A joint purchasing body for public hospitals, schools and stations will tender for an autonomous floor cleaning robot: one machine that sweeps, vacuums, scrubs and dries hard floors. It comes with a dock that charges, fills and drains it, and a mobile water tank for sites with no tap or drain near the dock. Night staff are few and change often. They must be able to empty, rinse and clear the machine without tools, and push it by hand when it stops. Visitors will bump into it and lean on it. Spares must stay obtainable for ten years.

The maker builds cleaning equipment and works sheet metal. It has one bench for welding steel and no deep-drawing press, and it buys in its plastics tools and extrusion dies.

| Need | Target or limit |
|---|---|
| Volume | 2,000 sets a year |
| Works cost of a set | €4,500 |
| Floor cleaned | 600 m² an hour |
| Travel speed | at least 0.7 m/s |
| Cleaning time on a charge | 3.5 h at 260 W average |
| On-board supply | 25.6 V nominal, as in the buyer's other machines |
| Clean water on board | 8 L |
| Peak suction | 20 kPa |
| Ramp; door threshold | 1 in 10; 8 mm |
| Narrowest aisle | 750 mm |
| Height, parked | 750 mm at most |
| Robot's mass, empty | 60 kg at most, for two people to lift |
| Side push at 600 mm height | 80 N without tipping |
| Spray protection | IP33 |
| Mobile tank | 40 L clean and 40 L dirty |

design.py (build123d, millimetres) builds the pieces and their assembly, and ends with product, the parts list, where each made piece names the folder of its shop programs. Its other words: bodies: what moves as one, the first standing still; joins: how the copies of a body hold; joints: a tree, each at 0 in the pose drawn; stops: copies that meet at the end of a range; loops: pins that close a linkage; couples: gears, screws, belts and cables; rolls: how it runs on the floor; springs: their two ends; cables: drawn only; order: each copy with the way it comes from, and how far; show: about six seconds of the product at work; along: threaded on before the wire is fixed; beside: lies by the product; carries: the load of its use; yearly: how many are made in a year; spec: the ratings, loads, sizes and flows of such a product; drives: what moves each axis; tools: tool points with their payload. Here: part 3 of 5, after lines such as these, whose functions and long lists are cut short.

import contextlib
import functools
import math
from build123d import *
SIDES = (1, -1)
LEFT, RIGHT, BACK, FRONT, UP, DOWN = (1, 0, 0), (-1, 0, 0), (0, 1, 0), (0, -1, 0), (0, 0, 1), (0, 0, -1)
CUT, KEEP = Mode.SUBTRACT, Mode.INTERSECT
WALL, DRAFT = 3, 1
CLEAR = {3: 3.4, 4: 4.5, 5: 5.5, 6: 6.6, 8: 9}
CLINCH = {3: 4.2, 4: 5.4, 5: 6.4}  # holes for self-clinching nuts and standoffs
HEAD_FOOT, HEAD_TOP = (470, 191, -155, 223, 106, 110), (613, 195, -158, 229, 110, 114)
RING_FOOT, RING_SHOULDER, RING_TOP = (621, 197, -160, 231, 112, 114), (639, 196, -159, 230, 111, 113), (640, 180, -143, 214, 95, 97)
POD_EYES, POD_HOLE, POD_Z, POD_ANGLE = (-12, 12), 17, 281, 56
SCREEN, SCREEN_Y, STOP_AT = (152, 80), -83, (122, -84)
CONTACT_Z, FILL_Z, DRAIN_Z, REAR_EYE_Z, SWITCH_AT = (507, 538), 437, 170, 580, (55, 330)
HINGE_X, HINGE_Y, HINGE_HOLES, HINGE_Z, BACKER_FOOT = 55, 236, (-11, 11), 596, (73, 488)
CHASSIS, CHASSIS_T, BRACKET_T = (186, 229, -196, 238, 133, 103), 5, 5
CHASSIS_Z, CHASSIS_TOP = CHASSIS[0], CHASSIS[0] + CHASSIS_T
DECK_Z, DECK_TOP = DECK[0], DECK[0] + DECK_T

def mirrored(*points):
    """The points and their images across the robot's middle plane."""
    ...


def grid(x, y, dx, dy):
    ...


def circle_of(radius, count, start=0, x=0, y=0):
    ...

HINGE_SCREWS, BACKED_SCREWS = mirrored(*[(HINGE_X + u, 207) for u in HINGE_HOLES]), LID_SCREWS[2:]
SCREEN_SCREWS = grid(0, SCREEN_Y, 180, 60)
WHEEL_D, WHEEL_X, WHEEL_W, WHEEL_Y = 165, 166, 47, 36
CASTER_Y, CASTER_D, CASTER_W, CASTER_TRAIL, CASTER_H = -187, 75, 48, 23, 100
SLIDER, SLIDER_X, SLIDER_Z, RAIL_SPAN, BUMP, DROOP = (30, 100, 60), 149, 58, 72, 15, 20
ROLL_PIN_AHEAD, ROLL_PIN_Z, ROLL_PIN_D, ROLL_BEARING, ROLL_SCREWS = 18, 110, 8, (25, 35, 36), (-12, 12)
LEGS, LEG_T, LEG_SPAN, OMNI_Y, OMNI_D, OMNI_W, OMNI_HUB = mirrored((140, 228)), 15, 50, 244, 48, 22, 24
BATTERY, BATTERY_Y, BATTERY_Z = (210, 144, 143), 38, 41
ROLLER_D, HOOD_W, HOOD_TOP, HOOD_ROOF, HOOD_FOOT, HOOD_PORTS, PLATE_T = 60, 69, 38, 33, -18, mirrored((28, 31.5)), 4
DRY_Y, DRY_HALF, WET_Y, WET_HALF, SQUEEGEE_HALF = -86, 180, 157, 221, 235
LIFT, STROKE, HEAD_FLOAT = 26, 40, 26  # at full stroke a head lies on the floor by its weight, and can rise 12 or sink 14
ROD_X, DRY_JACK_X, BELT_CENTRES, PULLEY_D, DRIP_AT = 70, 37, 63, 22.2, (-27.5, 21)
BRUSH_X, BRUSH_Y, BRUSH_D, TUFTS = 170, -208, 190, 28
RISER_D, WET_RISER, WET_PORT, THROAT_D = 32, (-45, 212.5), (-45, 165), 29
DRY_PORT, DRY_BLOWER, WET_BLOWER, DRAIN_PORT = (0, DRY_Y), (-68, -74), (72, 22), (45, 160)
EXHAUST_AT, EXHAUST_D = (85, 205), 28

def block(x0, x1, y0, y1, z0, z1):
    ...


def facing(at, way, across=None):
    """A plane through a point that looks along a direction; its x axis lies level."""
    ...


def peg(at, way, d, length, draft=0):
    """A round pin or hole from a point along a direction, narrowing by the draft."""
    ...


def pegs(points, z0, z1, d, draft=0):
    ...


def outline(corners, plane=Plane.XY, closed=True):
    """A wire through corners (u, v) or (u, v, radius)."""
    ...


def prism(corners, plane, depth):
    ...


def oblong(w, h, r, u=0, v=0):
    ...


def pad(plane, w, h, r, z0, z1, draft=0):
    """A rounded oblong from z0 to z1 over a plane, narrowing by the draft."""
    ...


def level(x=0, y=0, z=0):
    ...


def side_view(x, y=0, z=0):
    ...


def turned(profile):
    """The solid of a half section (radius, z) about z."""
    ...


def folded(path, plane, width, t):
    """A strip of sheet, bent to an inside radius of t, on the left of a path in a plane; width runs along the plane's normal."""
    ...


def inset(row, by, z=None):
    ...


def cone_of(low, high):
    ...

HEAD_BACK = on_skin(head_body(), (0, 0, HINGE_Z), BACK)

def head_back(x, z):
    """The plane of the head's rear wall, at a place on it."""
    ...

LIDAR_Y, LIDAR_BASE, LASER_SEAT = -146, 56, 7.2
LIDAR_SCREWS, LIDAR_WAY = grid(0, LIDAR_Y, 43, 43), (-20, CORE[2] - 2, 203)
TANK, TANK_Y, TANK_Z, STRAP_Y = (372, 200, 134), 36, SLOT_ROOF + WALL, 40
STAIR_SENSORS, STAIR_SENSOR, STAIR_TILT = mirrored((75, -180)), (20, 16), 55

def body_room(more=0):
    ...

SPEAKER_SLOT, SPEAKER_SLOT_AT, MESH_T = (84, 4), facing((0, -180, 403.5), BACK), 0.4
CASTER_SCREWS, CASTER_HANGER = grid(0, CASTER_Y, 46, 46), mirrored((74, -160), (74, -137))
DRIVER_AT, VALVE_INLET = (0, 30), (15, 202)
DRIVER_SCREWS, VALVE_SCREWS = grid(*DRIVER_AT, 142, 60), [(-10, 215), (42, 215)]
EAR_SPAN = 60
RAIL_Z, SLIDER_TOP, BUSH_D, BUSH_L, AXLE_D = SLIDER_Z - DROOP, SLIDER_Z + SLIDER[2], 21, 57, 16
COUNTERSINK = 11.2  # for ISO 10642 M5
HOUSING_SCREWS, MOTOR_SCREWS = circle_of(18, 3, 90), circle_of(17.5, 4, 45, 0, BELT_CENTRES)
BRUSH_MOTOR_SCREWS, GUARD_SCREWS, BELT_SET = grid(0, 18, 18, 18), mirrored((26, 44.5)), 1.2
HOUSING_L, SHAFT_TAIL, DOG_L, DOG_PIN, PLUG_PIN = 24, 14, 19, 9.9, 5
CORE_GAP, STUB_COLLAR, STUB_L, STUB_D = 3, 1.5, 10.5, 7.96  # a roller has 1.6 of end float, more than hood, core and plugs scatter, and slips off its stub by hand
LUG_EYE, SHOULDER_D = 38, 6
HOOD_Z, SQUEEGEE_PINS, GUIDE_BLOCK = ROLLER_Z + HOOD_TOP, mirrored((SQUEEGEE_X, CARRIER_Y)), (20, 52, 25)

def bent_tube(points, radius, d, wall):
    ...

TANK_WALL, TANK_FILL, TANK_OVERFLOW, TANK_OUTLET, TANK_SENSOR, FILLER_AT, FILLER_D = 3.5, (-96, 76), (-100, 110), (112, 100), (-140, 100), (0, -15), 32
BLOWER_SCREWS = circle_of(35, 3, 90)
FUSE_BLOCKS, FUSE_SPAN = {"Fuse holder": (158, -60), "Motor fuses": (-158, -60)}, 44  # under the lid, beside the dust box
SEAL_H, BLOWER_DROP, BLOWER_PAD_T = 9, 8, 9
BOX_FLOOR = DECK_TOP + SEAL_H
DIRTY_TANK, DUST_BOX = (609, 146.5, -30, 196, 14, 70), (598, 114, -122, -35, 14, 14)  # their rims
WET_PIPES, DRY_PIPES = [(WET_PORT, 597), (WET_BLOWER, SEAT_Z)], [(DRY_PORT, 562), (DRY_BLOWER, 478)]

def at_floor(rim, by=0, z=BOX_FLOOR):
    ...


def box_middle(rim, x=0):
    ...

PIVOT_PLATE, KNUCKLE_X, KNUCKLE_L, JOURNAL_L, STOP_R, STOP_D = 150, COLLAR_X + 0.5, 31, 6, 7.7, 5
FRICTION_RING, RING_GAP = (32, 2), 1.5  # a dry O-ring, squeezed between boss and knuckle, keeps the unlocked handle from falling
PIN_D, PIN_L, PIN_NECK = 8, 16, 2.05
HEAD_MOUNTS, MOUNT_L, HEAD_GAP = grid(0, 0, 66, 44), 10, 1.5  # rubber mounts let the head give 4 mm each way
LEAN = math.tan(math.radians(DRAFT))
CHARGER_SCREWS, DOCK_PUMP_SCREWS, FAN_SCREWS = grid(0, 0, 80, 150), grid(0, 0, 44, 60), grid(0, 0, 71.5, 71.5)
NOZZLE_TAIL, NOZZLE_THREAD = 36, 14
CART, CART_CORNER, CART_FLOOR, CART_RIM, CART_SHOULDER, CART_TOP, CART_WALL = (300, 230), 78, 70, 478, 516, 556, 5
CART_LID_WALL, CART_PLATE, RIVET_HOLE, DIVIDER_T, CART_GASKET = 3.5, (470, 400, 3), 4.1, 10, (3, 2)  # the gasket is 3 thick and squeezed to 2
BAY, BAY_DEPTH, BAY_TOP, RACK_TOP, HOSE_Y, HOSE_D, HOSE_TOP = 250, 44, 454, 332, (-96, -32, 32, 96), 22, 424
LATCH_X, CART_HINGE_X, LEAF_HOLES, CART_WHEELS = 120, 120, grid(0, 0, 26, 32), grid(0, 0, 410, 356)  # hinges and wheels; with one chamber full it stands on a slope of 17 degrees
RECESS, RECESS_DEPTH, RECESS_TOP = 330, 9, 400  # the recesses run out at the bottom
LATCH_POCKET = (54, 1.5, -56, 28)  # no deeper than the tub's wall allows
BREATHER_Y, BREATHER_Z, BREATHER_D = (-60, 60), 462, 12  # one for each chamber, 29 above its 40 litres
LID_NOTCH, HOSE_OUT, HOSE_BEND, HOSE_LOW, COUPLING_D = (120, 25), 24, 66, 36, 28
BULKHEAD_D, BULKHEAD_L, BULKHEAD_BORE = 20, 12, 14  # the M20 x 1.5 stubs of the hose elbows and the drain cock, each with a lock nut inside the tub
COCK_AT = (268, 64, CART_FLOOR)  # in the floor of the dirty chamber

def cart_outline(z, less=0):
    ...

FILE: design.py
def cart_dent(way, width, depth, top, radius, more=0):
    """A recess in a wall that runs out at the bottom."""
    face = CART[0] if way[0] else CART[1]
    plane = Plane(Vector(way) * (face - depth - more - CART_RIM * LEAN), x_dir=Vector(UP).cross(Vector(way)), z_dir=Vector(way) - Vector(UP) * LEAN)
    half = width / 2 + more
    return prism([(half + top * LEAN, 0), (half, top + more, radius + more), (-half, top + more, radius + more), (-half - top * LEAN, 0)], plane, 80)


def cart_room(less=0):
    """The tub's outer body, or the room inside it."""
    body = Solid.extrude_taper(Face(cart_outline(CART_RIM, less)), (0, 0, CART_FLOOR + less - CART_RIM), DRAFT)
    return body.cut(cart_dent(RIGHT, BAY, BAY_DEPTH, BAY_TOP, 24, less), *[cart_dent(way, RECESS, RECESS_DEPTH, RECESS_TOP, 20, less) for way in (FRONT, BACK)])


def cart_wall(x, side):
    """The plane of a long wall at the seam."""
    return facing((x, side * CART[1], CART_RIM), (0, side, -LEAN))


def bay_back(y, z):
    return facing((BAY_DEPTH - CART[0] + (CART_RIM - z) * LEAN, y, z), (-1, 0, -LEAN))


def breather_seats():
    return [facing((CART[0] - (CART_RIM - BREATHER_Z) * LEAN, y, BREATHER_Z), (1, 0, -LEAN)) for y in BREATHER_Y]


def bulkhead_seats():
    """Of the four hose elbows, and of the drain cock."""
    return [bay_back(y, HOSE_TOP) for y in HOSE_Y] + [facing(COCK_AT, DOWN)]


def leaf_seat(x, side):
    """Where a latch lies in its pocket, or a hinge on the wall."""
    return cart_wall(x, side).offset(-LATCH_POCKET[1] * (side < 0))


def latch_pockets(more=0):
    w, _, low, high = LATCH_POCKET
    pockets = [prism(oblong(w + 2 * more, high - low + 2 * more, 3 + more, 0, (low + high) / 2), leaf_seat(s * LATCH_X, -1).offset(-more), 20) for s in SIDES]
    return [room.fillet(more, room.faces().sort_by(Axis.Y)[-1].edges()) if more else room for room in pockets]


def leaf_rivets(above):
    """Where the rivets of latches and hinges enter the lid, or the tub."""
    leaves = [leaf_seat(s * x, side) for s in SIDES for x, side in ((LATCH_X, -1), (CART_HINGE_X, 1))]
    return [facing(leaf.from_local_coords(point), leaf.z_dir) for leaf in leaves for point in LEAF_HOLES if (point[1] > 0) == above]


def make_cart_tub(drilled=True):
    with BuildPart() as tub:
        add(cart_room().cut(*latch_pockets()))
        add(cart_room(CART_WALL).cut(*pegs(CART_WHEELS, CART_FLOOR, CART_FLOOR + 30, 19, DRAFT)), mode=CUT)
        add(pegs(CART_WHEELS, CART_FLOOR, CART_FLOOR + 26, 11), mode=CUT)
        if drilled:
            add([peg(seat.origin + seat.z_dir, -seat.z_dir, RIVET_HOLE, 7) for seat in leaf_rivets(False)], mode=CUT)
            add([peg(seat.origin + seat.z_dir, -seat.z_dir, BULKHEAD_D, 7) for seat in bulkhead_seats()], mode=CUT)
            add([peg(seat.origin + seat.z_dir, -seat.z_dir, BREATHER_D, 7) for seat in breather_seats()], mode=CUT)
    return tub.part


def divider_outline():
    """Its fifth corner lies over the hose bay."""
    half, floor, step = lambda z: CART[0] - CART_WALL - (CART_RIM - z) * LEAN, CART_FLOOR + CART_WALL, BAY_TOP + CART_WALL + 4
    return [(half(floor), floor), (half(CART_RIM), CART_RIM), (-half(CART_RIM), CART_RIM), (-half(step), step), (BAY_DEPTH - half(step), step), (BAY_DEPTH - half(floor), floor)]


def make_cart_divider():
    """Welded along the tub and sealed by the lid's gasket, it gives two chambers of 40 litres with two hoses each."""
    with BuildPart() as divider:
        with BuildSketch() as face:
            Polygon(*divider_outline(), align=None)
            fillet(face.vertices().sort_by_distance(divider_outline()[4])[0], 3.2)
        extrude(amount=DIVIDER_T)
    return divider.part


def chambers(less=0, z=0):
    """The two openings that the gasket leaves."""
    notch = oblong(LID_NOTCH[0] + 24 + 2 * less, 2 * (LID_NOTCH[1] + 13 + less), 8 + less, 0, -CART[1])
    field = Face(cart_outline(CART_RIM, 14 + less)).moved(Pos(0, 0, -CART_RIM)).cut(Face(outline(oblong(2 * CART[0], DIVIDER_T + 6 + 2 * less, 0))), Face(outline(notch)))
    return [face.moved(Pos(0, 0, z)) for face in field.faces().sort_by(Axis.Y)]


def make_cart_gasket():
    """Stretched round two low fields of the lid, it lies on the tub's rim and on the divider."""
    with BuildPart() as gasket:
        with BuildSketch():
            add(Face(cart_outline(CART_RIM, 3)).moved(Pos(0, 0, -CART_RIM)))
            add(chambers(0.3), mode=CUT)
        extrude(amount=CART_GASKET[0])
    return gasket.part


def make_cart_plate():
    """Spreads the casters' load under the tub."""
    length, w, t = CART_PLATE
    under = CART_FLOOR - t
    with BuildPart() as plate:
        add(pad(level(), length, w, 25, under, CART_FLOOR))
        add(folded([(length / 2 - 10, under), (length / 2 + 6, under), (length / 2 + 6, HOSE_LOW - 20)], Plane.XZ.offset(-120), 240, t))
        add(pegs(CART_WHEELS, under, CART_FLOOR, 11.4) + [peg((length / 2, y, HOSE_LOW), LEFT, COUPLING_D + 0.2, 12) for y in HOSE_Y], mode=CUT)
    return plate.part


def cart_lid_body(less=0):
    under = CART_RIM + CART_GASKET[1]
    rows = [(under + less, 3 + less * 0.4), (under + 3 + less * 0.4, less), (CART_SHOULDER - less * 0.3, less), (CART_TOP - less, 22 + less * 0.6)]
    notch = pad(level(0, -CART[1]), LID_NOTCH[0] + 2 * less, 2 * (LID_NOTCH[1] + less), 6 + less, CART_RIM - 5, CART_RIM + 18 + less)
    fields = [Solid.make_loft([low.outer_wire(), high.outer_wire()], True) for low, high in zip(chambers(less, CART_RIM + less), chambers(0.4 * less, under + less))]
    body = Solid.make_loft([cart_outline(z, by) for z, by in rows], True)
    return body.fillet(15 - less, body.faces().sort_by(Axis.Z)[-1].edges()).fuse(*fields).clean().cut(notch.fillet(2 + less, notch.faces().sort_by(Axis.Z)[-1].edges()), *latch_pockets(less))


def make_cart_lid():
    with BuildPart() as lid:
        add(cart_lid_body())
        add(cart_lid_body(CART_LID_WALL), mode=CUT)
        add([peg(seat.origin + seat.z_dir, -seat.z_dir, RIVET_HOLE, 7) for seat in leaf_rivets(True)], mode=CUT)
    return lid.part


RACK_H = RACK_TOP - CART_FLOOR - 6


def rack_lands():
    return [(level((a + b) / 2), b - a - HOSE_D + 0.6) for a, b in zip(HOSE_Y, HOSE_Y[1:])] + [(level(s * 116), 18.6) for s in SIDES]


def make_hose_rack():
    """Lands between the hoses, welded into the bay; z points out of the bay."""
    with BuildPart() as rack:
        add([pad(level(), BAY + 2, RACK_H, 3, 0, WALL)] + [pad(plane, w, RACK_H - 4, 4, WALL, BAY_DEPTH, DRAFT) for plane, w in rack_lands()])
        add([pad(plane, w - 6, RACK_H - 10, 1.5, 0, BAY_DEPTH - WALL, DRAFT) for plane, w in rack_lands()], mode=CUT)
    return rack.part


# ---- Standard parts
HEADS = {"ISO4762": {3: (5.5, 3), 4: (7, 4), 5: (8.5, 5), 6: (10, 6)}, "ISO7380": {3: (5.7, 1.65), 4: (7.6, 2.2), 5: (9.5, 2.75), 6: (10.5, 3.3), 8: (14, 4.4)}, "TAPPING": {3.5: (6.6, 2.9)}}
KEYS = {3: 2, 3.5: 2, 4: 2.5, 5: 3, 6: 4, 8: 5}


def solid_of(*solids, less=()):
    """A bought part's outside, from plain solids."""
    with BuildPart() as part:
        add(list(solids))
        if less:
            add(list(less), mode=CUT)
    return part.part


def hexagon(across, z0, z1):
    return prism(circle_of(across / math.sqrt(3), 6), level(z=z0), z1 - z0)


def make_screw(standard, d, length):
    wide, high = HEADS[standard][d]
    tip = [(0, -length), (0.35, -length), (d / 2, 2.8 - length)] if standard == "TAPPING" else [(0, -length), (0.38 * d, -length), (d / 2, 0.12 * d - length)]
    crown = {"ISO4762": [(wide / 2, 0.9 * high), (0.45 * wide, high)], "TAPPING": [(wide / 2, 0.58 * high), (0.34 * wide, high)], "ISO7380": [(wide / 2, 0.15 * high), (0.41 * wide, 0.62 * high), (0.22 * wide, high)]}
    return solid_of(turned([*tip, (d / 2, 0), (wide / 2, 0), *crown[standard], (0, high)]), less=[hexagon(KEYS[d] * 0.9, 0.4 * high, high)])


def make_countersunk_screw():
    return solid_of(turned([(0, -16), (2, -16), (2.5, -15.5), (2.5, -3.1), (COUNTERSINK / 2, 0), (0, 0)]), less=[hexagon(3, -1.9, 0)])


def make_set_screw(d, length):
    return solid_of(turned([(0, -length), (0.4 * d, -length), (d / 2, 0.1 * d - length), (d / 2, 0), (0, 0)]), less=[hexagon(d / 2, -0.6 * d, 0)])


SHOULDER_THREAD = 6


def make_shoulder_screw(length):
    r = SHOULDER_D / 2 - 0.01
    return solid_of(turned([(0, -length - SHOULDER_THREAD), (2, -length - SHOULDER_THREAD), (2.5, 0.5 - length - SHOULDER_THREAD), (2.5, -length), (r, -length), (r, 0), (4.5, 0), (4.5, 2.6), (4.1, 3), (0, 3)]),
                    less=[hexagon(3, 1, 3)])


def make_thumb_screw():
    return solid_of(turned([(0, -12), (1.5, -12), (2, -11.5), (2, 0), (4, 0), (4, 6), (8, 6, 0.4), (8, 9.5, 0.4), (0, 9.5)]))


def make_brush_screw():
    """Frees a side brush by hand."""
    return solid_of(turned([(0, -8), (1.1, -8), (1.5, -7.6), (1.5, 0), (3, 0), (3, 5), (6, 5, 0.4), (6, 7.5, 0.4), (0, 7.5)]))


def make_ring(bore, outside, high):
    return solid_of(turned(oblong((outside - bore) / 2, high, 0, (outside + bore) / 4, high / 2)))


def make_o_ring(bore, cord):
    return solid_of(Solid.make_torus((bore + cord) / 2, cord / 2))


def make_nut(d, across, high, collar=0):
    return solid_of(hexagon(across, 0, high), peg((0, 0, 0), UP, across - 1.5, high + collar), less=[peg((0, 0, 0), UP, d, high + collar)])


def make_dowel(d, length):
    return solid_of(turned([(0, 0), (0.4 * d, 0), (d / 2, 0.1 * d), (d / 2, length - 0.1 * d), (0.4 * d, length), (0, length)]))


def make_clinch_nut(d):
    wide, high = {3: (6.3, 1.5), 4: (7.9, 2), 5: (8.7, 2)}[d]
    return solid_of(turned([(d / 2, -0.9), (CLINCH[d] / 2, -0.9), (CLINCH[d] / 2, 0), (wide / 2, 0), (wide / 2, high), (d / 2, high)]))


def make_rivet(grip):
    head = [(3.5, 0), (3, 1.2), (1.8, 2.05), (0, 2.4)]
    return solid_of(turned([(2, 0), *head, *[(r, -grip - z) for r, z in head[::-1]], (2, -grip)]))


def tapped(d, seats, deep):
    """The threads of a bought unit, each from a point along a direction."""
    pitch = {3: 0.5, 4: 0.7, 5: 0.8}[d]
    return [{"male": False, "d": d, "pitch": pitch, "from": list(Vector(at)), "to": list(Vector(at) + Vector(way) * deep)} for at, way in seats]


def holes_of(threads):
    return [peg(t["from"], Vector(t["to"]) - Vector(t["from"]), t["d"], math.dist(t["from"], t["to"])) for t in threads]


def threaded(d, pitch, z0, z1, male=True):
    return [{"male": male, "d": d, "pitch": pitch, "from": [0, 0, z0], "to": [0, 0, z1]}]


# ---- Bought units of the running gear
AXLE_L, RIM_D, AXLE_FLAT = SLIDER[0], 130, 7
HUB_GAP = WHEEL_X - SLIDER_X - AXLE_L / 2


def make_hub_stator():
    """z runs outward from the slider's face; the set screw bears on the flat toward -y. The brake lies inside."""
    r, z = AXLE_D / 2, HUB_GAP
    return solid_of(turned([(3.5, -AXLE_L - 10), (r, -AXLE_L - 10), (r, -AXLE_L), (r - 0.02, -AXLE_L), (r - 0.02, 0), (12, 0), (12, z - 0.1), (10, z - 0.1), (10, z + 5), (56, z + 5), (56, z + 39), (8.5, z + 39),
                            (8.5, z + 44), (0, z + 44), (0, 0), (3.5, 0)]), less=[block(-r, r, -r - 1, -AXLE_FLAT, -AXLE_L, -1)])


def make_hub_rotor():
    z0, z1, r = HUB_GAP, HUB_GAP + WHEEL_W, RIM_D / 2
    return solid_of(turned([(10.03, z0), (r, z0), (r, z1), (r - 6, z1), (r - 8, z1 - 2), (24, z1 - 2), (21, z1), (0, z1), (0, z0 + 44.1), (8.53, z0 + 44.1), (8.53, z0 + 40), (57, z0 + 40), (57, z0 + 4), (10.03, z0 + 4)]))


def make_tyre():
    return solid_of(turned([(RIM_D / 2, HUB_GAP), (WHEEL_D / 2, HUB_GAP, 10), (WHEEL_D / 2, HUB_GAP + WHEEL_W, 10), (RIM_D / 2, HUB_GAP + WHEEL_W)]))


CASTER_THREADS = tapped(5, [((x, y - CASTER_Y, CASTER_H), DOWN) for x, y in CASTER_SCREWS], 5)


def make_caster_plate():
    z = CASTER_H
    return solid_of(pad(level(), 60, 60, 6, z - 5, z), turned([(0, z - 5), (20, z - 5), (20, z - 10), (6, z - 10), (6, z - 16.1), (9, z - 16.1), (9, z - 18), (0, z - 18)]), less=holes_of(CASTER_THREADS))


def caster_fork(top, trail, axle, half):
    """Crown, two legs and the axle; the wheel trails toward -y."""
    legs = prism([(16, top), (-18, top), (-trail - 10, axle + 4, 6), (-trail - 6, axle - 9, 6), (8 - trail, axle - 9, 6), (16, top - 10)], Plane.YZ.offset(-half - 3), 2 * half + 6)
    return [legs - block(-half, half, -90, 90, 0, top - 6), peg((-half - 5, -trail, axle), LEFT, 8, 2 * half + 10)]


def make_caster_fork():
    return solid_of(*caster_fork(CASTER_H - 10.05, CASTER_TRAIL, CASTER_D / 2, CASTER_W / 2 + 0.2), less=[peg((0, 0, 70), UP, 12.1, 30)])


def make_caster_wheel(d=CASTER_D, half=CASTER_W / 2):
    r = d / 2
    return solid_of(turned([(4.03, -half), (9, -half), (10, 3 - half), (r - 13, 3 - half), (r - 12, -half), (r, -half, 8), (r, half, 8), (r - 12, half), (r - 13, half - 3), (10, half - 3), (9, half), (4.03, half)]))


def make_omni_hub():
    """The sleeve in the wheel's bearings, which an M8 screw clamps to a leg."""
    collar = (OMNI_HUB - OMNI_W) / 2 - 0.1
    return solid_of(turned([(4.05, 0), (9, 0), (9, collar), (7, collar), (7, OMNI_HUB - collar), (9, OMNI_HUB - collar), (9, OMNI_HUB), (4.05, OMNI_HUB)]))


def make_omni_wheel():
    """Its rim rolls sideways on two rows of rollers."""
    r, half = OMNI_D / 2, OMNI_W / 2
    return solid_of(turned([(7.03, -half), (r, -half, 4), (r, -0.5, 4), (r - 8, -0.5), (r - 8, 0.5), (r, 0.5, 4), (r, half, 4), (7.03, half)]))


def make_battery():
    case = block(-BATTERY[0] / 2, BATTERY[0] / 2, -BATTERY[1] / 2, BATTERY[1] / 2, 0, BATTERY[2])
    return solid_of(case.fillet(4, case.edges()), block(0, BATTERY[0] / 2 + 17, -22, 6, 85, 105))


# ---- Bought units of the cleaning modules
JACK_H, JACK_PISTON, JACK_TOP = 100, 6, 60
JACK_THREADS, ROD_THREADS = tapped(3, [((0, s * 11, 0), UP) for s in SIDES], 8), tapped(5, [((0, -3, 0), BACK)], 8)


def make_linear_bush():
    return solid_of(prism([(0, 16, 10), (-26, 0, 3), (0, -16, 10), (26, 0, 3)], level(z=-6), 6), pad(level(), 42, 12, 5.9, -6, 0), peg((0, 0, 0), DOWN, 21, 57),
                    less=[peg((0, 0, 0), DOWN, 12, 57), *pegs(mirrored((16, 0)), 0, -6, CLEAR[4])])


def make_jack_case():
    """Motor, worm and lead screw lie inside; the rod's head ends the stroke both ways."""
    return solid_of(pad(level(), 24, 30, 3, 0, JACK_H), less=[peg((0, 0, 0), UP, 10.06, 20), peg((0, 0, JACK_TOP - STROKE), UP, 14.1, STROKE + JACK_PISTON), *holes_of(JACK_THREADS)])


def make_jack_rod():
    """Its origin is the eye."""
    head = CHASSIS_TOP + JACK_TOP - HOOD_Z - LUG_EYE
    return solid_of(peg((0, 0, -7), UP, 10, head + 7), peg((0, 0, head), UP, 14, JACK_PISTON), less=[block(-6, 6, -6, -3, -7, HEAD_FLOAT + 11), *holes_of(ROD_THREADS)])


MOTOR_L, PULLEY_L, BELT_W = 88, 14.5, 6
MOTOR_THREADS = tapped(4, [((x, y - BELT_CENTRES, 0), UP) for x, y in MOTOR_SCREWS], 8)


def make_roller_motor():
    """Its flange lies on z = 0 and its shaft points to -z."""
    return solid_of(turned([(0, -2), (12.5, -2), (12.5, 0), (21, 0), (21, 36), (20.5, 36), (20.5, MOTOR_L - 2), (19, MOTOR_L), (0, MOTOR_L)]),
                    less=[peg((0, 0, -2), UP, 8.06, 14), peg((0, 0, 11.95), UP, 14.1, 4.1), *holes_of(MOTOR_THREADS)])


def shaft_flat(z0, z1):
    return block(-4, 4, 3.5, 5, z0, z1)


def make_roller_motor_shaft():
    return solid_of(peg((0, 0, -PLATE_T - 17), UP, 8, PLATE_T + 29), peg((0, 0, 12), UP, 14, 4), less=[shaft_flat(-PLATE_T - 17, -PLATE_T - 3)])


PULLEY_SCREW = 3.5
PULLEY_THREADS = tapped(3, [((0, 8, -PULLEY_SCREW), FRONT)], 4.4)


def make_pulley():
    """Its nose bears on z = 0."""
    r = PULLEY_D / 2
    return solid_of(turned([(4, 0), (6, 0), (6, -0.5), (8, -0.5), (8, -6), (13, -6), (13, -7), (r, -7), (r, 1 - PULLEY_L), (13, 1 - PULLEY_L), (13, -PULLEY_L), (4, -PULLEY_L)]), less=holes_of(PULLEY_THREADS))


def make_belt():
    with BuildPart() as belt:
        with BuildSketch(level(0, BELT_CENTRES / 2, 1.25 - PULLEY_L)):
            SlotCenterToCenter(BELT_CENTRES, PULLEY_D + 2.4, rotation=90)
            SlotCenterToCenter(BELT_CENTRES, PULLEY_D, rotation=90, mode=CUT)
        extrude(amount=BELT_W)
    return belt.part


def make_bristle_sleeve():
    """Its rows are chevrons, which carry the dirt to the port in the middle."""
    half = DRY_HALF - CORE_GAP
    with BuildSketch() as section:
        Circle(18.5)
        for angle in range(0, 180, 45):
            Rectangle(ROLLER_D - 0.2, 3, rotation=angle)
    side = Solid.extrude_linear_with_rotation(section.face(), (0, 0, 0), (0, 0, half), 45)
    return solid_of(side, side.mirror(Plane.XY), less=[peg((0, 0, -DRY_HALF), UP, 32.04, 2 * DRY_HALF)])


def make_pile_sleeve():
    return solid_of(turned(oblong(ROLLER_D / 2 - 16.02, 2 * (WET_HALF - CORE_GAP), 0, (ROLLER_D / 2 + 16.02) / 2)))


BRUSH_TOP, HUB_Z, GEARBOX_H = HOOD_Z, LIFT + 23, 24
GEARBOX_THREADS, BRUSH_THREADS = tapped(3, [((x, y, BRUSH_TOP), DOWN) for x, y in BRUSH_MOTOR_SCREWS], 6), tapped(3, [((0, 0, HUB_Z + 3), UP)], 8)


def make_brush_motor():
    z = BRUSH_TOP - GEARBOX_H
    return solid_of(pad(level(0, 14), 32, 46, 4, z, BRUSH_TOP), peg((0, 37, z + 11.5), BACK, 23, 31), less=[peg((0, 0, z), UP, 6.06, 8), peg((0, 0, z + 7.95), UP, 12.1, 4.1), *holes_of(GEARBOX_THREADS)])


def brush_spindle(more=0):
    return peg((0, 0, HUB_Z + 3), UP, 6 + 2 * more, BRUSH_TOP - GEARBOX_H + 5 - HUB_Z) - block(-4, 4, 2.5 + more, 4, 0, HUB_Z + 15)


def make_brush_shaft():
    return solid_of(brush_spindle(), peg((0, 0, BRUSH_TOP - GEARBOX_H + 8), UP, 12, 4), less=holes_of(BRUSH_THREADS))


def make_side_brush():
    tip = Vector(BRUSH_D / 2, 0, LIFT + 1.3)
    root = Vector(12, 0, HUB_Z + 4)
    tuft = peg(root, tip - root, 2.6, (tip - root).length)
    return solid_of(turned([(0, HUB_Z), (15, HUB_Z), (17, HUB_Z + 2), (17, HUB_Z + 8), (8, HUB_Z + 14), (0, HUB_Z + 14)]), *[tuft.rotate(Axis.Z, 360 * k / TUFTS) for k in range(TUFTS)],
                    less=[brush_spindle(0.03), peg((0, 0, HUB_Z), UP, CLEAR[3], 3)])


def make_drip_plug():
    return solid_of(turned([(0, -8), (1.7, -8), (2.2, -6), (2.2, 0), (2.9, 0), (2.9, 1.5), (0, 1.5)]))


def make_drip_elbow():
    return solid_of(peg((0, 0, 8), DOWN, 11, 19), peg((0, 0, -6), BACK, 10, 20), less=[peg((0, 0, 8), DOWN, 5.9, 8), peg((0, 0, 0), DOWN, 4.5, 9), peg((0, 0, -6), BACK, 4, 20)])


# ---- Bought units of the water, air and electric systems
def eared_unit(w, length, high, span=EAR_SPAN):
    """A case on a foot with a screw hole at each end."""
    return solid_of(pad(level(), w, span + 10, 4, 0, 3), pad(level(), w, length, 3, 3, high), less=pegs([(0, s * span / 2) for s in SIDES], 0, 3, CLEAR[4]))


def make_feed_pump():
    """Its head, with the tube, clips off the top."""
    return solid_of(eared_unit(44, 46, 28), peg((0, 0, 28), UP, 40, 10), *[peg((s * 10, 0, 18), BACK, 4.5, 35) for s in SIDES])


def make_wheel_driver():
    fins = [block(x - 1, x + 1, -44, 44, 24, 31) for x in range(-54, 55, 12)]
    return solid_of(pad(level(), 150, 97, 3, 0, 3), pad(level(), 130, 97, 2, 3, 24), *fins, less=pegs(grid(0, 0, 142, 60), 0, 3, CLEAR[4]))


LIDAR_THREADS = tapped(3, [((x, y - LIDAR_Y, 0), UP) for x, y in LIDAR_SCREWS], 6)


def make_lidar():
    return solid_of(pad(level(), LIDAR_BASE, LIDAR_BASE, 10, 0, 18), turned([(0, 18), (26, 18), (25, 41, 4), (0, 41)]), less=holes_of(LIDAR_THREADS))


VALVE_THREADS = tapped(4, [((x, y, CHASSIS_Z), DOWN) for x, y in VALVE_SCREWS], 8)
SPOUT_D, SPOUT_BORE, SPOUT_ROOT, SPOUT_END, SPOUT_NOSE = 20, 13, 225, 274, 6  # it passes right through the dock port's grip, with the robot level or nose down


def make_drain_valve():
    spout, inlet, length = (0, SPOUT_END, DRAIN_Z), (*VALVE_INLET, CHASSIS_TOP + 22), SPOUT_END - SPOUT_ROOT
    return solid_of(pad(level(16, 208), 64, 40, 4, 152, CHASSIS_Z), peg(spout, FRONT, SPOUT_D, length), peg(spout, BACK, SPOUT_D, SPOUT_NOSE, 22), peg(inlet, DOWN, 16, 30),
                    less=[peg(spout, FRONT, SPOUT_BORE, length + 28), peg(spout, BACK, SPOUT_BORE, SPOUT_NOSE), peg(inlet, DOWN, 12, 47), peg((-4, VALVE_INLET[1], DRAIN_Z), LEFT, 11, 22), *holes_of(VALVE_THREADS)])


def make_tank_elbow(hole, barb, bore):
    """A barbed elbow in a rubber grommet, whose lip catches inside the tank; z points out of the tank."""
    r, lip, axis = hole / 2 + 0.3, -TANK_WALL - 0.1, 4 + barb / 2 + 2
    return solid_of(turned([(0, lip - 2.5), (r - 1, lip - 2.5), (r + 0.8, lip), (r, lip), (r, 0), (r + 3.5, 0), (r + 3.5, 2), (bore / 2 + 3, 2), (bore / 2 + 3, axis + bore / 2 + 3), (0, axis + bore / 2 + 3)]),
                    peg((0, 0, axis), LEFT, barb, 26), less=[peg((0, 0, axis + bore / 2), DOWN, bore + 0.5, 30), peg((0, 0, axis), LEFT, bore, 26)])


def strainer(d, high, bore):
    """A cup on z = 0 with four windows."""
    windows = [pad(Plane.XY.rotated((0, 0, angle)), 2 * d, 0.4 * bore, 0, 6, high - 3) for angle in (0, 90)]
    return solid_of(peg((0, 0, 0), UP, d, high), less=[peg((0, 0, 0), UP, bore, high - 1.5), *windows])


def make_outlet_elbow():
    return solid_of(make_tank_elbow(16, 4.5, 3), strainer(14, 20, 11).mirror(Plane.XY.offset(-1)))


def make_filler_neck():
    """It hangs in the deck, and reaches into the clean tank."""
    r, foot = FILLER_D / 2, TANK_Z + TANK[2] - 10 - DECK_TOP
    return solid_of(turned([(r - 2, foot), (r - 1, foot), (r, foot + 3), (r, 0), (r + 6, 0), (r + 6, 2), (r - 2, 2)]))


def make_filler_cap():
    r = FILLER_D / 2 - 2
    return solid_of(turned([(0, -8), (r - 0.5, -8), (r + 0.3, -6), (r + 0.3, 2), (r + 5, 2), (r + 5, 6, 1), (0, 6)]))


def make_filler_grommet():
    r = FILLER_D / 2
    return solid_of(turned([(r - 0.3, -5), (r + 3.3, -5), (r + 3.3, 0), (r + 7, 0), (r + 7, 4), (r + 2, 4), (r - 0.3, 1)]))


def make_hose_connector():
    return solid_of(turned([(4.5, -13), (5.4, -13), (6, -10), (6, 0), (7.5, 0), (7.5, 2), (6, 2), (6, 15), (5.4, 18), (4.5, 18)]))


def make_level_sensor():
    """Its face lies on z = 0."""
    return solid_of(turned([(0, 0), (6, 0), (6, 22), (5, 22), (5, 26), (0, 26)]))


def make_drop_sensor():
    """Its back lies on z = 0; its window looks down and 30 degrees outward, under the skirt's edge."""
    return solid_of(prism([(0, 0), (14, 0), (14, -12, 2), (-12 * math.tan(math.radians(30)), -12)], Plane.YZ.offset(-10), 20))


def make_stair_sensor():
    """Its flange lies on z = 0; its window looks forward and down, from above the lidar's plane."""
    (w, length), low = STAIR_SENSOR, -WALL - 6
    nose = prism([(-length / 2, 0), (-length / 2, -WALL), (6 / math.tan(math.radians(STAIR_TILT)) - length / 2, low), (length / 2, low), (length / 2, 0)], Plane.YZ.offset(-w / 2), w)
    return solid_of(nose, pad(level(), w + 8, length + 6, 2, 0, 2), pad(level(), w, length, 1, 2, 9))


def make_grommet(d, t):
    """Its flange stands on z = 0."""
    return solid_of(turned([(d / 2 - 1.2, -t), (d * 0.515, -t), (d * 0.515, 0), (d / 2 + 2.5, 0), (d / 2 + 2.5, 1.5), (d / 2 - 1.2, 1.5, 0.6)]))


def make_exhaust_spigot():
    r = EXHAUST_D / 2
    return solid_of(turned([(r - 3.5, -CHASSIS_T), (r + 0.4, -CHASSIS_T), (r + 0.4, 0), (r + 3, 0), (r + 3, 2), (r - 1.5, 2), (r - 1.5, 20), (r - 3.5, 20)]))


def make_level_probe():
    """The lower float reports the tank empty, the upper one full."""
    return solid_of(turned([(0, -124), (7.5, -124), (7.5, -104), (4, -104), (4, -22), (7.5, -22), (7.5, -8), (4, -8), (4, 2), (9, 2), (9, 6), (0, 6)]))


def make_probe_grommet():
    return solid_of(turned([(4, -5), (8.3, -5), (8.3, 0), (12, 0), (12, 2), (4, 2)]))


BLOWER_THREADS, COMPUTER_THREADS = tapped(4, [((x, y, 0), DOWN) for x, y in BLOWER_SCREWS], 8), tapped(4, [((x, y, 0), DOWN) for x, y in grid(0, 0, 75, 75)], 8)


def make_blower():
    return solid_of(turned([(0, -68), (26, -68), (26, -42), (45, -40, 6), (45, 0, 4), (RISER_D / 2, 0), (RISER_D / 2, 14), (0, 14)]), peg((26, 0, -22), BACK, 28, 50),
                    less=[peg((0, 0, 14), DOWN, 28, 44), peg((26, 0, -22), BACK, 24, 50), peg((0, 0, -22), LEFT, 15, 30), *holes_of(BLOWER_THREADS)])


def make_computer():
    return solid_of(pad(level(), 100, 100, 5, -30, 0), *[block(x - 1, x + 1, -45, 45, -40, -30) for x in range(-40, 41, 10)], less=holes_of(COMPUTER_THREADS))


def make_speaker():
    return solid_of(pad(level(), 62, 12, 5, 0, 2), turned([(0, 0), (22, 0), (22, 18), (20, 18), (6, 12), (0, 13)]), less=pegs(mirrored((27, 0)), 0, 2, CLEAR[3]))


def make_speaker_mesh():
    """Stuck behind the speaker slot and under the scoop's ledge; it keeps probes and spray out."""
    patch = pad(SPEAKER_SLOT_AT.shift_origin(SPEAKER_SLOT_AT.origin - Vector(0, 0, 3)), SPEAKER_SLOT[0] + 14, 16, 3, 0, 19)
    return solid_of(patch & body_room(0.02), less=[body_room(MESH_T)])


def make_vent_mesh():
    return solid_of(pad(level(), 43, 26, 3, 0, MESH_T))


def make_drain_coupling():
    return solid_of(turned([(5.5, -32), (7.5, -32), (7.5, -13), (8, -12), (8, 0), (12, 0), (12, 3), (7, 3), (7, 19), (6.3, 20), (5.5, 20)]))


def make_tank_valve():
    """Shuts when the tank is lifted off the coupling."""
    return solid_of(turned([(7.05, 0), (11.95, 0), (11.95, 18), (7.05, 18)]), less=[peg((-13, 0, 14.5), LEFT, 6, 26)])


FILTER, BAG_TOP = (76, 70, 37), 590


def make_hepa_filter():
    """A pleated cassette on the dust box's floor; ribs keep the bag off it."""
    (w, length, high), middle = FILTER, level(0, box_middle(DUST_BOX).origin.Y - DRY_BLOWER[1])
    ribs = [pad(middle.shift_origin(middle.origin + Vector(x, 0, 0)), 2, length - 6, 0, high - 3, high) for x in range(-30, 31, 15)]
    return solid_of(pad(middle, w, length, 8, 0, high - 3), *ribs, less=[peg((0, 0, 0), UP, 33.8, 14)])

def make_dust_bag():
    """It fills the box and lies over the filter. Its sleeve opens sideways at the top, under a flap that the air lifts, so no dirt falls back down the riser."""
    foot, middle = BOX_FLOOR + WALL + 1, level(0, box_middle(DUST_BOX).origin.Y - DRY_PORT[1])
    _, half, front, rear, radius, _ = at_floor(DUST_BOX, WALL + 1, foot)
    high, mouth = BAG_TOP - foot, DRY_PIPES[0][1] + 2 - foot
    shell = lambda less: (pad(middle, 2 * (half - less), rear - front - 2 * less, radius - less, less, high - less, -DRAFT)
                          - block(-2 * half, DRY_BLOWER[0] + FILTER[0] / 2 + 3 + less, -60, 60, -1, FILTER[2] - 0.5 + less))
    flap = prism([(15, mouth + 22), (15, mouth + 21), (19, mouth + 21), (27, mouth - 1), (28, mouth - 1), (20, mouth + 22)], Plane.XZ.offset(-13), 26)
    return solid_of(shell(0) - shell(1), peg((0, 0, 0), UP, 37, mouth + 22), flap,
                    less=[peg((0, 0, 0), UP, 33.8, 3), peg((0, 0, 3), UP, 35, mouth + 18), block(0, 19, -12, 12, mouth, mouth + 20)])


CAMERA_THREADS = tapped(3, [((s * 22.5, 0, 0), UP) for s in SIDES], 5)


def make_depth_camera():
    return solid_of(pad(level(), 90, 25, 12, 0, 25), less=[*pegs([(-30, 0), (-8, 0), (18, 0), (32, 0)], 25, 24.4, 8), *holes_of(CAMERA_THREADS)])


def make_sonar_pod():
    """A twin ultrasonic sensor, bedded in sealant; z points out of the skin."""
    eyes = [(0, v) for v in POD_EYES]
    with BuildPart() as pod:
        add(pad(level(), 26, 50, 12.9, 0, 2.5))
        chamfer(pod.edges().group_by(Axis.Z)[-1], 1)
        add(pegs(eyes, 2.5, 1.7, 19.5), mode=CUT)
        add(pegs(eyes, -18, 0, POD_HOLE - 0.15) + pegs(eyes, 1.7, 3, 17.5))
    return pod.part


def make_rear_camera():
    return solid_of(turned([(0, -14), (6.93, -14), (6.93, 0), (10, 0), (9, 3), (4, 3), (4, 2), (0, 2)]))


def make_line_laser():
    return solid_of(pad(level(0, 14), 18, 12, 2, -24, 0))


def make_screen():
    ears = [(x, y - SCREEN_Y) for x, y in SCREEN_SCREWS]
    return solid_of(pad(level(), SCREEN[0] - 0.4, SCREEN[1] - 0.4, 1, 0, WALL), pad(level(), 165, 100, 2, -8, 0), pad(level(), 190, 72, 4, -10.5, -8), less=pegs(ears, -11, -8, 3.9))


def make_led_strip():
    return solid_of(cone_of(inset(RING_FOOT, 12.65, 618), inset(RING_FOOT, 12.75, 628)) - cone_of(inset(RING_FOOT, 14.03, 618), inset(RING_FOOT, 14.14, 628)))


def make_stop_button():
    """For a 22 mm panel hole."""
    return solid_of(turned([(0, -36), (10.5, -36), (10.5, -14), (11, -14), (11, 0), (13.5, 0), (13.5, 7), (14, 7), (15.5, 20, 2), (0, 20)]))


def make_main_switch():
    return solid_of(turned([(0, -30), (10, -30), (10, -14), (11, -14), (11, 0), (12.5, 0), (12, 2), (8, 2), (8, 3), (0, 3)]))


HINGE_AXIS, LEAF_W = Vector(0, HINGE_Y, HEAD_TOP[0]), 36


def make_hinge_base():
    """The half on the head's rear wall, with the pin."""
    y, z = HINGE_Y, HEAD_TOP[0]
    cheeks = [solid for x in (-LEAF_W / 2, 8.1) for solid in (peg((x, y, z), LEFT, 9, 9.9), block(x, x + 9.9, y - 5.6, y, z - 11, z))]
    return solid_of(pad(head_back(0, HINGE_Z), LEAF_W, 22, 2, 0, 2.5), *cheeks, peg((-9, y, z), LEFT, 4, 18),
                    less=[block(-6.5, 6.5, y - 9, y - 4, z - 13, z - 5), *[peg(head_back(u, HINGE_Z).origin, HEAD_BACK.z_dir, CLEAR[4], 3) for u in HINGE_HOLES]])


def make_hinge_leaf():
    """Its heel meets the head's wall when the lid stands upright."""
    y, z = HINGE_Y, HEAD_TOP[0]
    heel = block(-6, 6, y + 9, y + 12, z, z - y + head_back(0, z - 9).origin.Y)
    return solid_of(block(-LEAF_W / 2, LEAF_W / 2, 198, y - 8, z - 2, z), block(-8, 8, y - 9, y + 9, z - 2, z), peg((-8, y, z), LEFT, 9, 16), heel,
                    less=[peg((-9, y, z), LEFT, 4, 18), *pegs([(u, HINGE_SCREWS[0][1]) for u in HINGE_HOLES], z - 2, z, CLEAR[4])])


# ---- Bought units of the dock and the mobile tank
def back_threads(points):
    return tapped(4, [((x, y, 0), UP) for x, y in points], 8)


CONTACT_THREADS = tapped(3, [((x, 0, 0), UP) for x in (-14, 14)], 5)


def make_charger():
    return solid_of(pad(level(), 100, 170, 4, 0, 50), less=holes_of(back_threads(CHARGER_SCREWS)))


PUMP_PORTS, OUTLET, INLET = [(s * 20, -83, 36) for s in SIDES], 0, 1


def make_dock_pump():
    """Its head and its two barbs point down. It pumps one way only: in at the barb on -x, out at the one on +x."""
    return solid_of(pad(level(), 60, 76, 6, 0, 10), peg((0, 65, 36), FRONT, 54, 90), pad(level(0, -45), 66, 40, 8, 4, 68), *[peg(at, BACK, 10, 18) for at in PUMP_PORTS], less=holes_of(back_threads(DOCK_PUMP_SCREWS)))


def make_fan():
    blades = [pad(Plane.XY.rotated((0, 0, angle)), 77, 2, 0, 4, 22) for angle in (0, 60, 120)]
    return solid_of(pad(level(), 80, 80, 4, 0, 25) - peg((0, 0, 0), UP, 76, 25), peg((0, 0, 3), UP, 32, 20), *blades, less=holes_of(back_threads(FAN_SCREWS)))


def make_dock_contact():
    """The mouth of its slot is a funnel: it takes a pin that is 15 mm off to the side, or 3 mm in height."""
    funnel = Solid.make_loft([outline(oblong(w, h, 0), level(z=z)) for w, h, z in ((34, PIN_D, 22), (38, 14, 27))], True)
    return solid_of(pad(level(), 40, 16, 1.5, 0, 27), peg((0, 0, 0), DOWN, 6, 12), less=[block(-17, 17, -PIN_D / 2, PIN_D / 2, 12, 27), funnel, *holes_of(CONTACT_THREADS)])


MOUNT_THREADS = tapped(3, [((0, 0, 0), UP), ((0, 0, MOUNT_L), DOWN)], 4)


def make_rubber_mount():
    return solid_of(peg((0, 0, 0), UP, 10, MOUNT_L), less=holes_of(MOUNT_THREADS))


def make_hose_clamp():
    """It is drawn down to the barb, with the hose's wall that it squeezes."""
    return solid_of(make_ring(9.98, 15.2, 7), block(-2, 2, 7.1, 10, 0, 7))


def make_bulkhead(tail, bore, flat_head=False):
    """The one in the dock's port has a flat head, which leaves the port's hollow to the robot's spout."""
    nose = [] if flat_head else [peg((0, 0, 4), UP, 19, 20)]
    return solid_of(hexagon(24, 0, 4), peg((0, 0, -10), UP, 20, 10), peg((0, 0, -26), UP, tail, 30), *nose, less=[peg((0, 0, -26), UP, bore, 50)])


def make_earth_lug():
    return solid_of(make_ring(4.3, 9, 1.2), block(3.5, 9, -2, 2, 0, 1.2), peg((8.5, 0, 2), LEFT, 4, 8))


def make_panel_lamp():
    return solid_of(turned([(0, -9), (2.45, -9), (2.45, 0.1), (4, 0.1), (3, 1), (0, 1.2)]))


def make_label():
    return solid_of(pad(level(), 150, 52, 4, 0, 0.3))


def make_cart_fork():
    seat = CART_FLOOR - CART_PLATE[2]
    return solid_of(*caster_fork(seat - 8, 16, 25, 10.2), peg((0, 0, seat - 8), UP, 32, 8), peg((0, 0, seat), UP, 11.09, 27))


def leaf(above):
    """A half of a latch or hinge of the tank, with its two rivet holes; y is up from the seam."""
    way = 1 if above else -1
    return pad(level(0, way * 13.5), 40, 21, 2, 0, 1.5).cut(*pegs([point for point in LEAF_HOLES if point[1] * way > 0], 0, 2, RIVET_HOLE))


def make_latch_keeper():
    return solid_of(leaf(True), block(-9, 9, 4, 7, 1.5, 5))


def make_latch():
    """A butterfly latch: its key draws the hook down on the keeper."""
    wings = prism([(0, -14), (-16, -36, 5), (-8, -46, 5), (0, -38), (8, -46, 5), (16, -36, 5)], level(z=7), 2)
    return solid_of(leaf(False), pad(level(0, -36), 40, 30, 2, 0, 1.5), block(-8, 8, -24, 3, 1.5, 5), block(-8, 8, -24, 10, 5, 7), block(-8, 8, 7, 10, 1.6, 5), wings, less=pegs(mirrored((8.5, -37)), 6, 10, 5))


def make_cart_hinge(above):
    knuckles = [(-7, 14)] if above else [(-20, 12.9), (7.1, 12.9)]
    barrel = [solid for x, w in knuckles for solid in (peg((x, 0, 3.5), LEFT, 6, w), block(x, x + w, 0, 4 if above else -4, 0.5, 2))]
    pin = peg((-8, 0, 3.5), LEFT, 3, 16)
    return solid_of(leaf(above), *barrel, less=[pin]) if above else solid_of(leaf(above), *barrel, pin)


ELBOW_SEAT = bay_back(0, HOSE_TOP)
ELBOW_THREADS = [{"male": True, "d": BULKHEAD_D, "pitch": 1.5, "from": list(ELBOW_SEAT.origin), "to": list(ELBOW_SEAT.offset(-BULKHEAD_L).origin)}]


def make_cart_hose(inner):
    """Stowed: from its elbow in the tub's wall it runs down the bay and back under the tub. It is 0.9 m long, and reaches the dock's back from 0.5 m away."""
    wall, end = ELBOW_SEAT, (CART_PLATE[0] / 2 + 15, 0, HOSE_LOW)
    top, down = wall.offset(HOSE_OUT).origin, -wall.y_dir
    length = lambda d, start, stop: peg(top + down * start, down, d, stop - start)
    hose = bent_tube([top, top + down * (top.Z - HOSE_LOW) / -down.Z, end], HOSE_BEND, HOSE_D, 3)
    grip = length(38, -17, 87)
    elbow = [length(34, -15, 10), length(42, 10, 56), length(34, 56, 62), length(38, 62, 78)] if inner else [grip.fillet(7.5, grip.edges().filter_by(GeomType.CIRCLE))]
    line = solid_of(hose, *elbow, peg(wall.origin, -wall.z_dir, BULKHEAD_D, BULKHEAD_L), peg(wall.origin, wall.z_dir, 30, HOSE_OUT), peg(end, RIGHT, COUPLING_D, 45),
                    less=[peg(top, -wall.z_dir, BULKHEAD_BORE, HOSE_OUT + BULKHEAD_L), length(16, -7, 95), peg(end, RIGHT, 19.1, 22), peg(end, RIGHT, 16, 46)])
    seat = Vector(end) - Vector(24, 0, 0)
    return solid_of(line, peg(seat, RIGHT, 18, 4), peg(seat, LEFT, 5, 10))


def make_drain_cock():
    """Empties the dirty chamber over a floor drain; z points out of the tank."""
    r, bore = BULKHEAD_D / 2, BULKHEAD_BORE / 2
    body = turned([(bore, -BULKHEAD_L), (r, -BULKHEAD_L), (r, 0), (15, 0), (15, 4), (13, 4), (13, 32), (9, 36), (9, 44), (bore, 44)])
    return solid_of(body, peg((0, 0, 16), UP, BULKHEAD_BORE + 2, 8), peg((12, 0, 20), LEFT, 10, 7), pad(side_view(18, 0, 20), 30, 10, 4, 0, 6))


def make_breather():
    """Its hood opens downward; z points out of the tank."""
    r = BREATHER_D / 2 + 0.3
    return solid_of(turned([(0, -CART_WALL - 2), (r - 1, -CART_WALL - 2), (r, -CART_WALL), (r, 0), (10, 0), (10, 8, 2), (0, 8)]), less=[peg((0, 0, 6), DOWN, 7, 14), block(-3.5, 3.5, -11, 0, 2, 6)])


# ---- The list of pieces
MAKERS, PIECES = {}, {}
WHITE, BLACK, GREY, RUBBER = "#e6e6e8 plastic", "#141414 plastic", "#a2a2a2 plastic", "black rubber"
STEEL, PLATE, SHEET, BAR, STAINLESS, EPDM = "steel DC01", "mild steel S235", "aluminium 5052-H32", "aluminium 6061-T6", "stainless steel 304", "rubber EPDM"


def made(material, finish, *names, **words):
    for name in names:
        folder = name.lower().replace(" ", "_")
        MAKERS[name], PIECES[name] = globals()["make_" + folder], {"folder": folder, "material": material, "finish": finish, **words}


def bought(name, sold_as, maker, *sizes, **words):
    MAKERS[name], PIECES[name] = functools.partial(maker, *sizes), {"bought": sold_as, **words}


def unit(name, sold_as, maker, grams, material="ABS", finish=BLACK, **words):
    bought(name, sold_as, maker, grams=grams, material=material, finish=finish, **words)


made("ABS", WHITE, "Front skirt", "Rear skirt", "Left door", "Right door", "Front shell", "Rear shell", "Grip plate", "Head shell", "Dock tower", "Dock hatch")
made("PC-ABS V0", WHITE, "Head carrier")
made("ABS", BLACK, "Slot floor", "Slot liner", "Dry socket", "Squeegee carrier", "Squeegee socket", "Float seat")
made("PC-ABS V0", BLACK, "Charge bay")
made("ABS", "#8c8c8c plastic", "Lid tray", "Dust box", "Dust box lid", "Dirty tank", "Dirty tank lid", "Dock base", "Dock head", "Dock grip")
made("ABS", "#e2480e plastic", "Pivot cap")
made("PC-ABS", WHITE, "Lid panel")
made("PC", "#0a0a0a plastic", "Fascia", "Left window", "Right window")
made("PC", "#19f0f5 plastic", "Light ring")
made("ABS", WHITE, "Float")
made("PP", BLACK, "Neck ring")
made("HDPE", "#e8e8e0 plastic", "Clean tank", "Cart divider")
made("HDPE", GREY, "Cart tub", "Cart lid", "Hose rack")
made("acetal (POM)", BLACK, "Guide block", "Roll bearing", "Core plug", "Dock nozzle")
made(EPDM, RUBBER, "Wiper", "Port seal", "Blower pad", "Front blade", "Rear blade", "End seal", "Pickup flap", "Front lip", "Dirty tank gasket", "Dust box gasket", "Fill port", "Dock port")
made("foam", "black foam", "Battery pad", "Float pad")
made("foam", "grey foam", "Cart gasket")
made(PLATE, "black paint", "Chassis", "Caster bracket", "Rail bracket", "Roll lever")
made("structural steel S355", "black paint", "Roll bar")
made(PLATE, "zinc steel", "Left pivot bracket", "Right pivot bracket", "Hinge backer")
made(STEEL, "black paint", "Battery wall", "Battery floor", "Door catch")
made(STEEL, "zinc steel", "Upper deck", "Dock frame", "Dock spine")
made(STAINLESS, "stainless steel", "Lift lug", "Blade clamp", "Blade nut strip", "Belt guard", "Drip bar", "Tank strap", "Squeegee spring", "Head spring", "Float weight")
made("stainless steel 303", "stainless steel", "Drive shaft", "Idler stub")
made("bearing steel 100Cr6", "chrome", "Guide rod")
made(SHEET, "aluminium", "Board panel", "Camera bracket", "Drive plate", "Idler plate", "Brush arm", "Flap clamp", "Lid backer", "Cart plate")
made(BAR, "aluminium", "Post", "Leg", "Wheel slider", "Riser clamp", "Bearing housing", "Sweep core", "Scrub core", "Dry riser", "Wet riser", "Pivot boss")
made("aluminium 6063-T6", "black aluminium", "Dry hood", "Wet hood", "Squeegee rail")
made("aluminium 6063-T6", "#b4b6ba aluminium", "Handle")
made("aluminium A380", "#c8c8ca paint", "Knuckle")
made("brass C360", "nickel", "Charge contact")
made("spring steel", "zinc steel", "Wheel spring", "Lock spring")
made("sintered steel", "steel", "Lock slider")
PIECES["Dock nozzle"]["threads"] = threaded(12, 1.75, -2, -NOZZLE_THREAD)
made("FR4", "green", "Controller board", "Dock board")

# Machine screws and nuts are stainless (those of the dock's tower are blackened), and those that hold in a metal thread carry a locking patch.
bought("Grip nut", "ISO4032 M4", make_nut, 4, 7, 3.2)
bought("Earth nut", "ISO4032 M4", make_nut, 4, 7, 3.2)
for size in CLINCH:
    bought(f"Clinch nut M{size}", f"CLINCH M{size}", make_clinch_nut, size)
for name, wall in (("Tub rivet", CART_WALL), ("Latch rivet", CART_WALL - LATCH_POCKET[1]), ("Lid rivet", CART_LID_WALL)):
    bought(name, f"RIVET 4x{wall + 1.5:g}", make_rivet, wall + 1.5)  # a load-spreading blind rivet
bought("Nozzle nut", "ISO4035 M12", make_nut, 12, 18, 6)
bought("Plug pin", "ISO2338 3x6", make_dowel, 3, 6)
bought("Axle nut", "ISO4035 M16x1.5", make_nut, 16, 24, 8)
bought("Coupling nut", "ISO4035 M16x1.5", make_nut, 16, 24, 8)
bought("Countersunk screw M5x16", "ISO10642 M5x16", make_countersunk_screw)
bought("Axle set screw", "ISO4026 M6x12", make_set_screw, 6, 12)
bought("Pulley set screw", "ISO4026 M3x4", make_set_screw, 3, 4)
bought("Threaded insert", "INSERT M5x6", lambda: solid_of(peg((0, 0, 0), DOWN, 6, 6), less=[peg((0, 0, 0), DOWN, 5, 6)]))
bought("Lock insert", "INSERT M4x6", lambda: solid_of(peg((0, 0, 0), DOWN, 5, 6), less=[peg((0, 0, 0), DOWN, 4, 6)]))
bought("Bearing inner ring", "BEARING 608", make_ring, 8, 12.5, 7)  # stainless, with two rubber seals
bought("Bearing outer ring", "BEARING 608", make_ring, 12.56, 22, 7)
bought("Drive pin", "ISO2338 4x20", make_dowel, 4, 20)
bought("Roll pin", "ISO2338 8x30", make_dowel, ROLL_PIN_D, 30)
bought("Handle pin", "ISO2338 5x30", make_dowel, 5, 30)
bought("Button pin", "ISO2338 5x30", make_dowel, STOP_D, 30)
bought("Friction ring", "ORING {}x{}".format(*FRICTION_RING), make_o_ring, *FRICTION_RING)
bought("Door magnet", "MAGNET 10x3", make_dowel, 10, 3)
bought("Standoff", "STANDOFF M3x8", make_ring, 3, 4.2, 8)
unit("Blower sleeve", "spacer sleeve 6 x 4.3 x 8", functools.partial(make_ring, 4.3, 6, BLOWER_DROP), 1, "brass", "nickel")
unit("Bearing spacer", "spacer sleeve 12 x 8.1 x 10", functools.partial(make_ring, 8.1, 12, HOUSING_L - 14), 5, STAINLESS, "steel")
unit("Thumb screw", "knurled thumb screw DIN 464 M4 x 12", make_thumb_screw, 9, STAINLESS, "steel", threads=threaded(4, 0.7, 0, -12))
unit("Brush screw", "knurled thumb screw DIN 464 M3 x 8", make_brush_screw, 4, STAINLESS, "steel", threads=threaded(3, 0.5, 0, -8))
for shank in (3, 35, 45):
    unit(f"Shoulder screw 6x{shank}", f"low-head shoulder screw 6 x {shank}, M5", functools.partial(make_shoulder_screw, shank), 2 + shank // 4, STAINLESS, "steel", threads=threaded(5, 0.8, -shank, -shank - SHOULDER_THREAD))
unit("Panel nut", "panel nut M22x1", functools.partial(make_nut, 22, 27, 5), 2, "PA6", threads=threaded(22, 1, 0, 5, False))
unit("Gland nut", "lock nut M20x1.5", functools.partial(make_nut, 20, 26, 5), 2, "PA6", threads=threaded(20, 1.5, 0, 5, False))

HUB_MOTOR = "6.5 inch brushless hub motor 24 V 150 W with 4096-count encoder, spring-applied 8 N m brake with release screw, sealed bearings and tyre"
unit("Hub stator", HUB_MOTOR, make_hub_stator, 1850, "steel", "steel", threads=threaded(AXLE_D, 1.5, -AXLE_L, -AXLE_L - 10))
unit("Hub rotor", HUB_MOTOR, make_hub_rotor, 1050, "aluminium", "black paint")
unit("Tyre", HUB_MOTOR, make_tyre, 380, "rubber", RUBBER)
unit("Wheel bush", "linear ball bush LM12LUU", functools.partial(make_ring, 12, BUSH_D - 0.03, BUSH_L), 80, "steel", "steel")
BUFFER_L = CHASSIS_Z - SLIDER_TOP - BUMP
unit("Wheel buffer", f"rubber buffer sleeve 21 x 12 x {BUFFER_L}", functools.partial(make_ring, 11.6, BUSH_D, BUFFER_L), 15, EPDM, RUBBER)
CASTER, OMNI = "swivel caster 75 x 48 with top plate, 80 kg", "omni wheel 48 mm on sealed bearings, bore 8, 30 kg"
unit("Caster plate", CASTER, make_caster_plate, 170, "steel", "zinc steel", threads=CASTER_THREADS)
unit("Caster fork", CASTER, make_caster_fork, 160, "steel", "black paint")
unit("Caster wheel", CASTER, make_caster_wheel, 170, "TPU", RUBBER)
unit("Omni hub", OMNI, make_omni_hub, 22, STAINLESS, "steel")
unit("Omni wheel", OMNI, make_omni_wheel, 42, "TPU", RUBBER)
unit("Battery", "LiFePO4 battery pack 25.6 V 36 Ah with protection board, thermistor, coulomb counter and isolated CAN port", make_battery, 7800, finish="#1c3f78 plastic")

unit("Linear bush", "linear ball bush LMH12L", make_linear_bush, 95, "steel", "steel")
JACK = f"linear actuator 24 V 150 N 8 mm/s, stroke {STROKE}, self-locking, with limit switches and potentiometer"
unit("Actuator", JACK, make_jack_case, 190, "aluminium", "aluminium", threads=JACK_THREADS)
unit("Actuator rod", JACK, make_jack_rod, 40, STAINLESS, "steel", threads=ROD_THREADS)
for module, gearing in (("Sweep", "3.7:1, 900 rpm, 0.5 N m"), ("Scrub", "11:1, 300 rpm, 1.4 N m")):
    motor = f"brushless planetary gear motor 42 mm 24 V 60 W with built-in driver, {gearing}"
    unit(f"{module} motor", motor, make_roller_motor, 600, "steel", "black paint", threads=MOTOR_THREADS)
    unit(f"{module} motor shaft", motor, make_roller_motor_shaft, 20, "steel", "steel")
unit("Pulley", "timing pulley 3GT, 24 teeth, bore 8", make_pulley, 11, "aluminium", "aluminium", threads=PULLEY_THREADS)
unit("Belt", "timing belt 198-3GT-6", make_belt, 3, "rubber", RUBBER)
unit("Bristle sleeve", "nylon chevron brush sleeve 60 x 32 x 354", make_bristle_sleeve, 150, "PA6")
unit("Pile sleeve", "microfibre roller sleeve 60 x 32 x 436", make_pile_sleeve, 160, "felt", "#50555c felt")
BRUSH_MOTOR = "worm gear motor 24 V 10 W 30:1, 150 rpm, 0.4 N m, with shaft seal"
unit("Brush motor", BRUSH_MOTOR, make_brush_motor, 160, "zinc", "black paint", threads=GEARBOX_THREADS)
unit("Brush shaft", BRUSH_MOTOR, make_brush_shaft, 9, "steel", "steel", threads=BRUSH_THREADS)
unit("Side brush", "nylon side brush 190 mm, D bore 6", make_side_brush, 30, "PA6")
unit("Drip bar plug", "rubber plug for a 4 mm bore", make_drip_plug, 0.2, EPDM, RUBBER)
unit("Drip elbow", "push-in elbow 6 mm", make_drip_elbow, 4, "acetal (POM)")

unit("Wheel driver", "dual servo driver 24 V 2 x 15 A with CAN and two brake outputs", make_wheel_driver, 430, "aluminium", "black paint")
unit("Contactor", "contactor 24 V DC 50 A with auxiliary contact, coil 2 W", functools.partial(eared_unit, 30, 44, 40), 130)
for name, sold_as in (("Fuse holder", "fuse block with 40 A main fuse, 7.5 A control fuse and 15 A charging fuse"), ("Motor fuses", "four-way fuse block with return busbar, two 5 A and two 15 A fuses")):
    unit(name, sold_as, functools.partial(eared_unit, 24, 32, 24, FUSE_SPAN), 45)
for name, sold_as in (("Return bar", "terminal block 100 A with six joined ways"), ("Charge guard", "potted ideal diode 30 V 15 A with 22 k sensing resistor")):
    unit(name, sold_as, functools.partial(eared_unit, 24, 44, 24), 45)
unit("Feed pump", "peristaltic pump 24 V 5 W, 150 mL/min, for tube 6 x 4", make_feed_pump, 130)
unit("Drain valve", "motorised ball valve DN12 24 V 5 W", make_drain_valve, 190, "PP", threads=VALVE_THREADS)
unit("Lidar", "2D lidar 5 V 2 W, 25 m", make_lidar, 150, threads=LIDAR_THREADS)
unit("Tank elbow", "grommet elbow for a 20 mm hole, barb 12", functools.partial(make_tank_elbow, 20, 12, 9), 8, EPDM, RUBBER)
unit("Outlet elbow", "grommet elbow for a 16 mm hole with 0.3 mm strainer, for tube 6 x 4", make_outlet_elbow, 5, EPDM, RUBBER)
unit("Hose connector", "straight hose connector 12 mm", make_hose_connector, 2, "acetal (POM)", WHITE)
unit("Filler neck", "flanged filler neck 32 x 96", make_filler_neck, 20, "PP", WHITE)
unit("Filler grommet", "tank grommet for a 32 mm pipe in a 38 mm hole", make_filler_grommet, 6, EPDM, RUBBER)
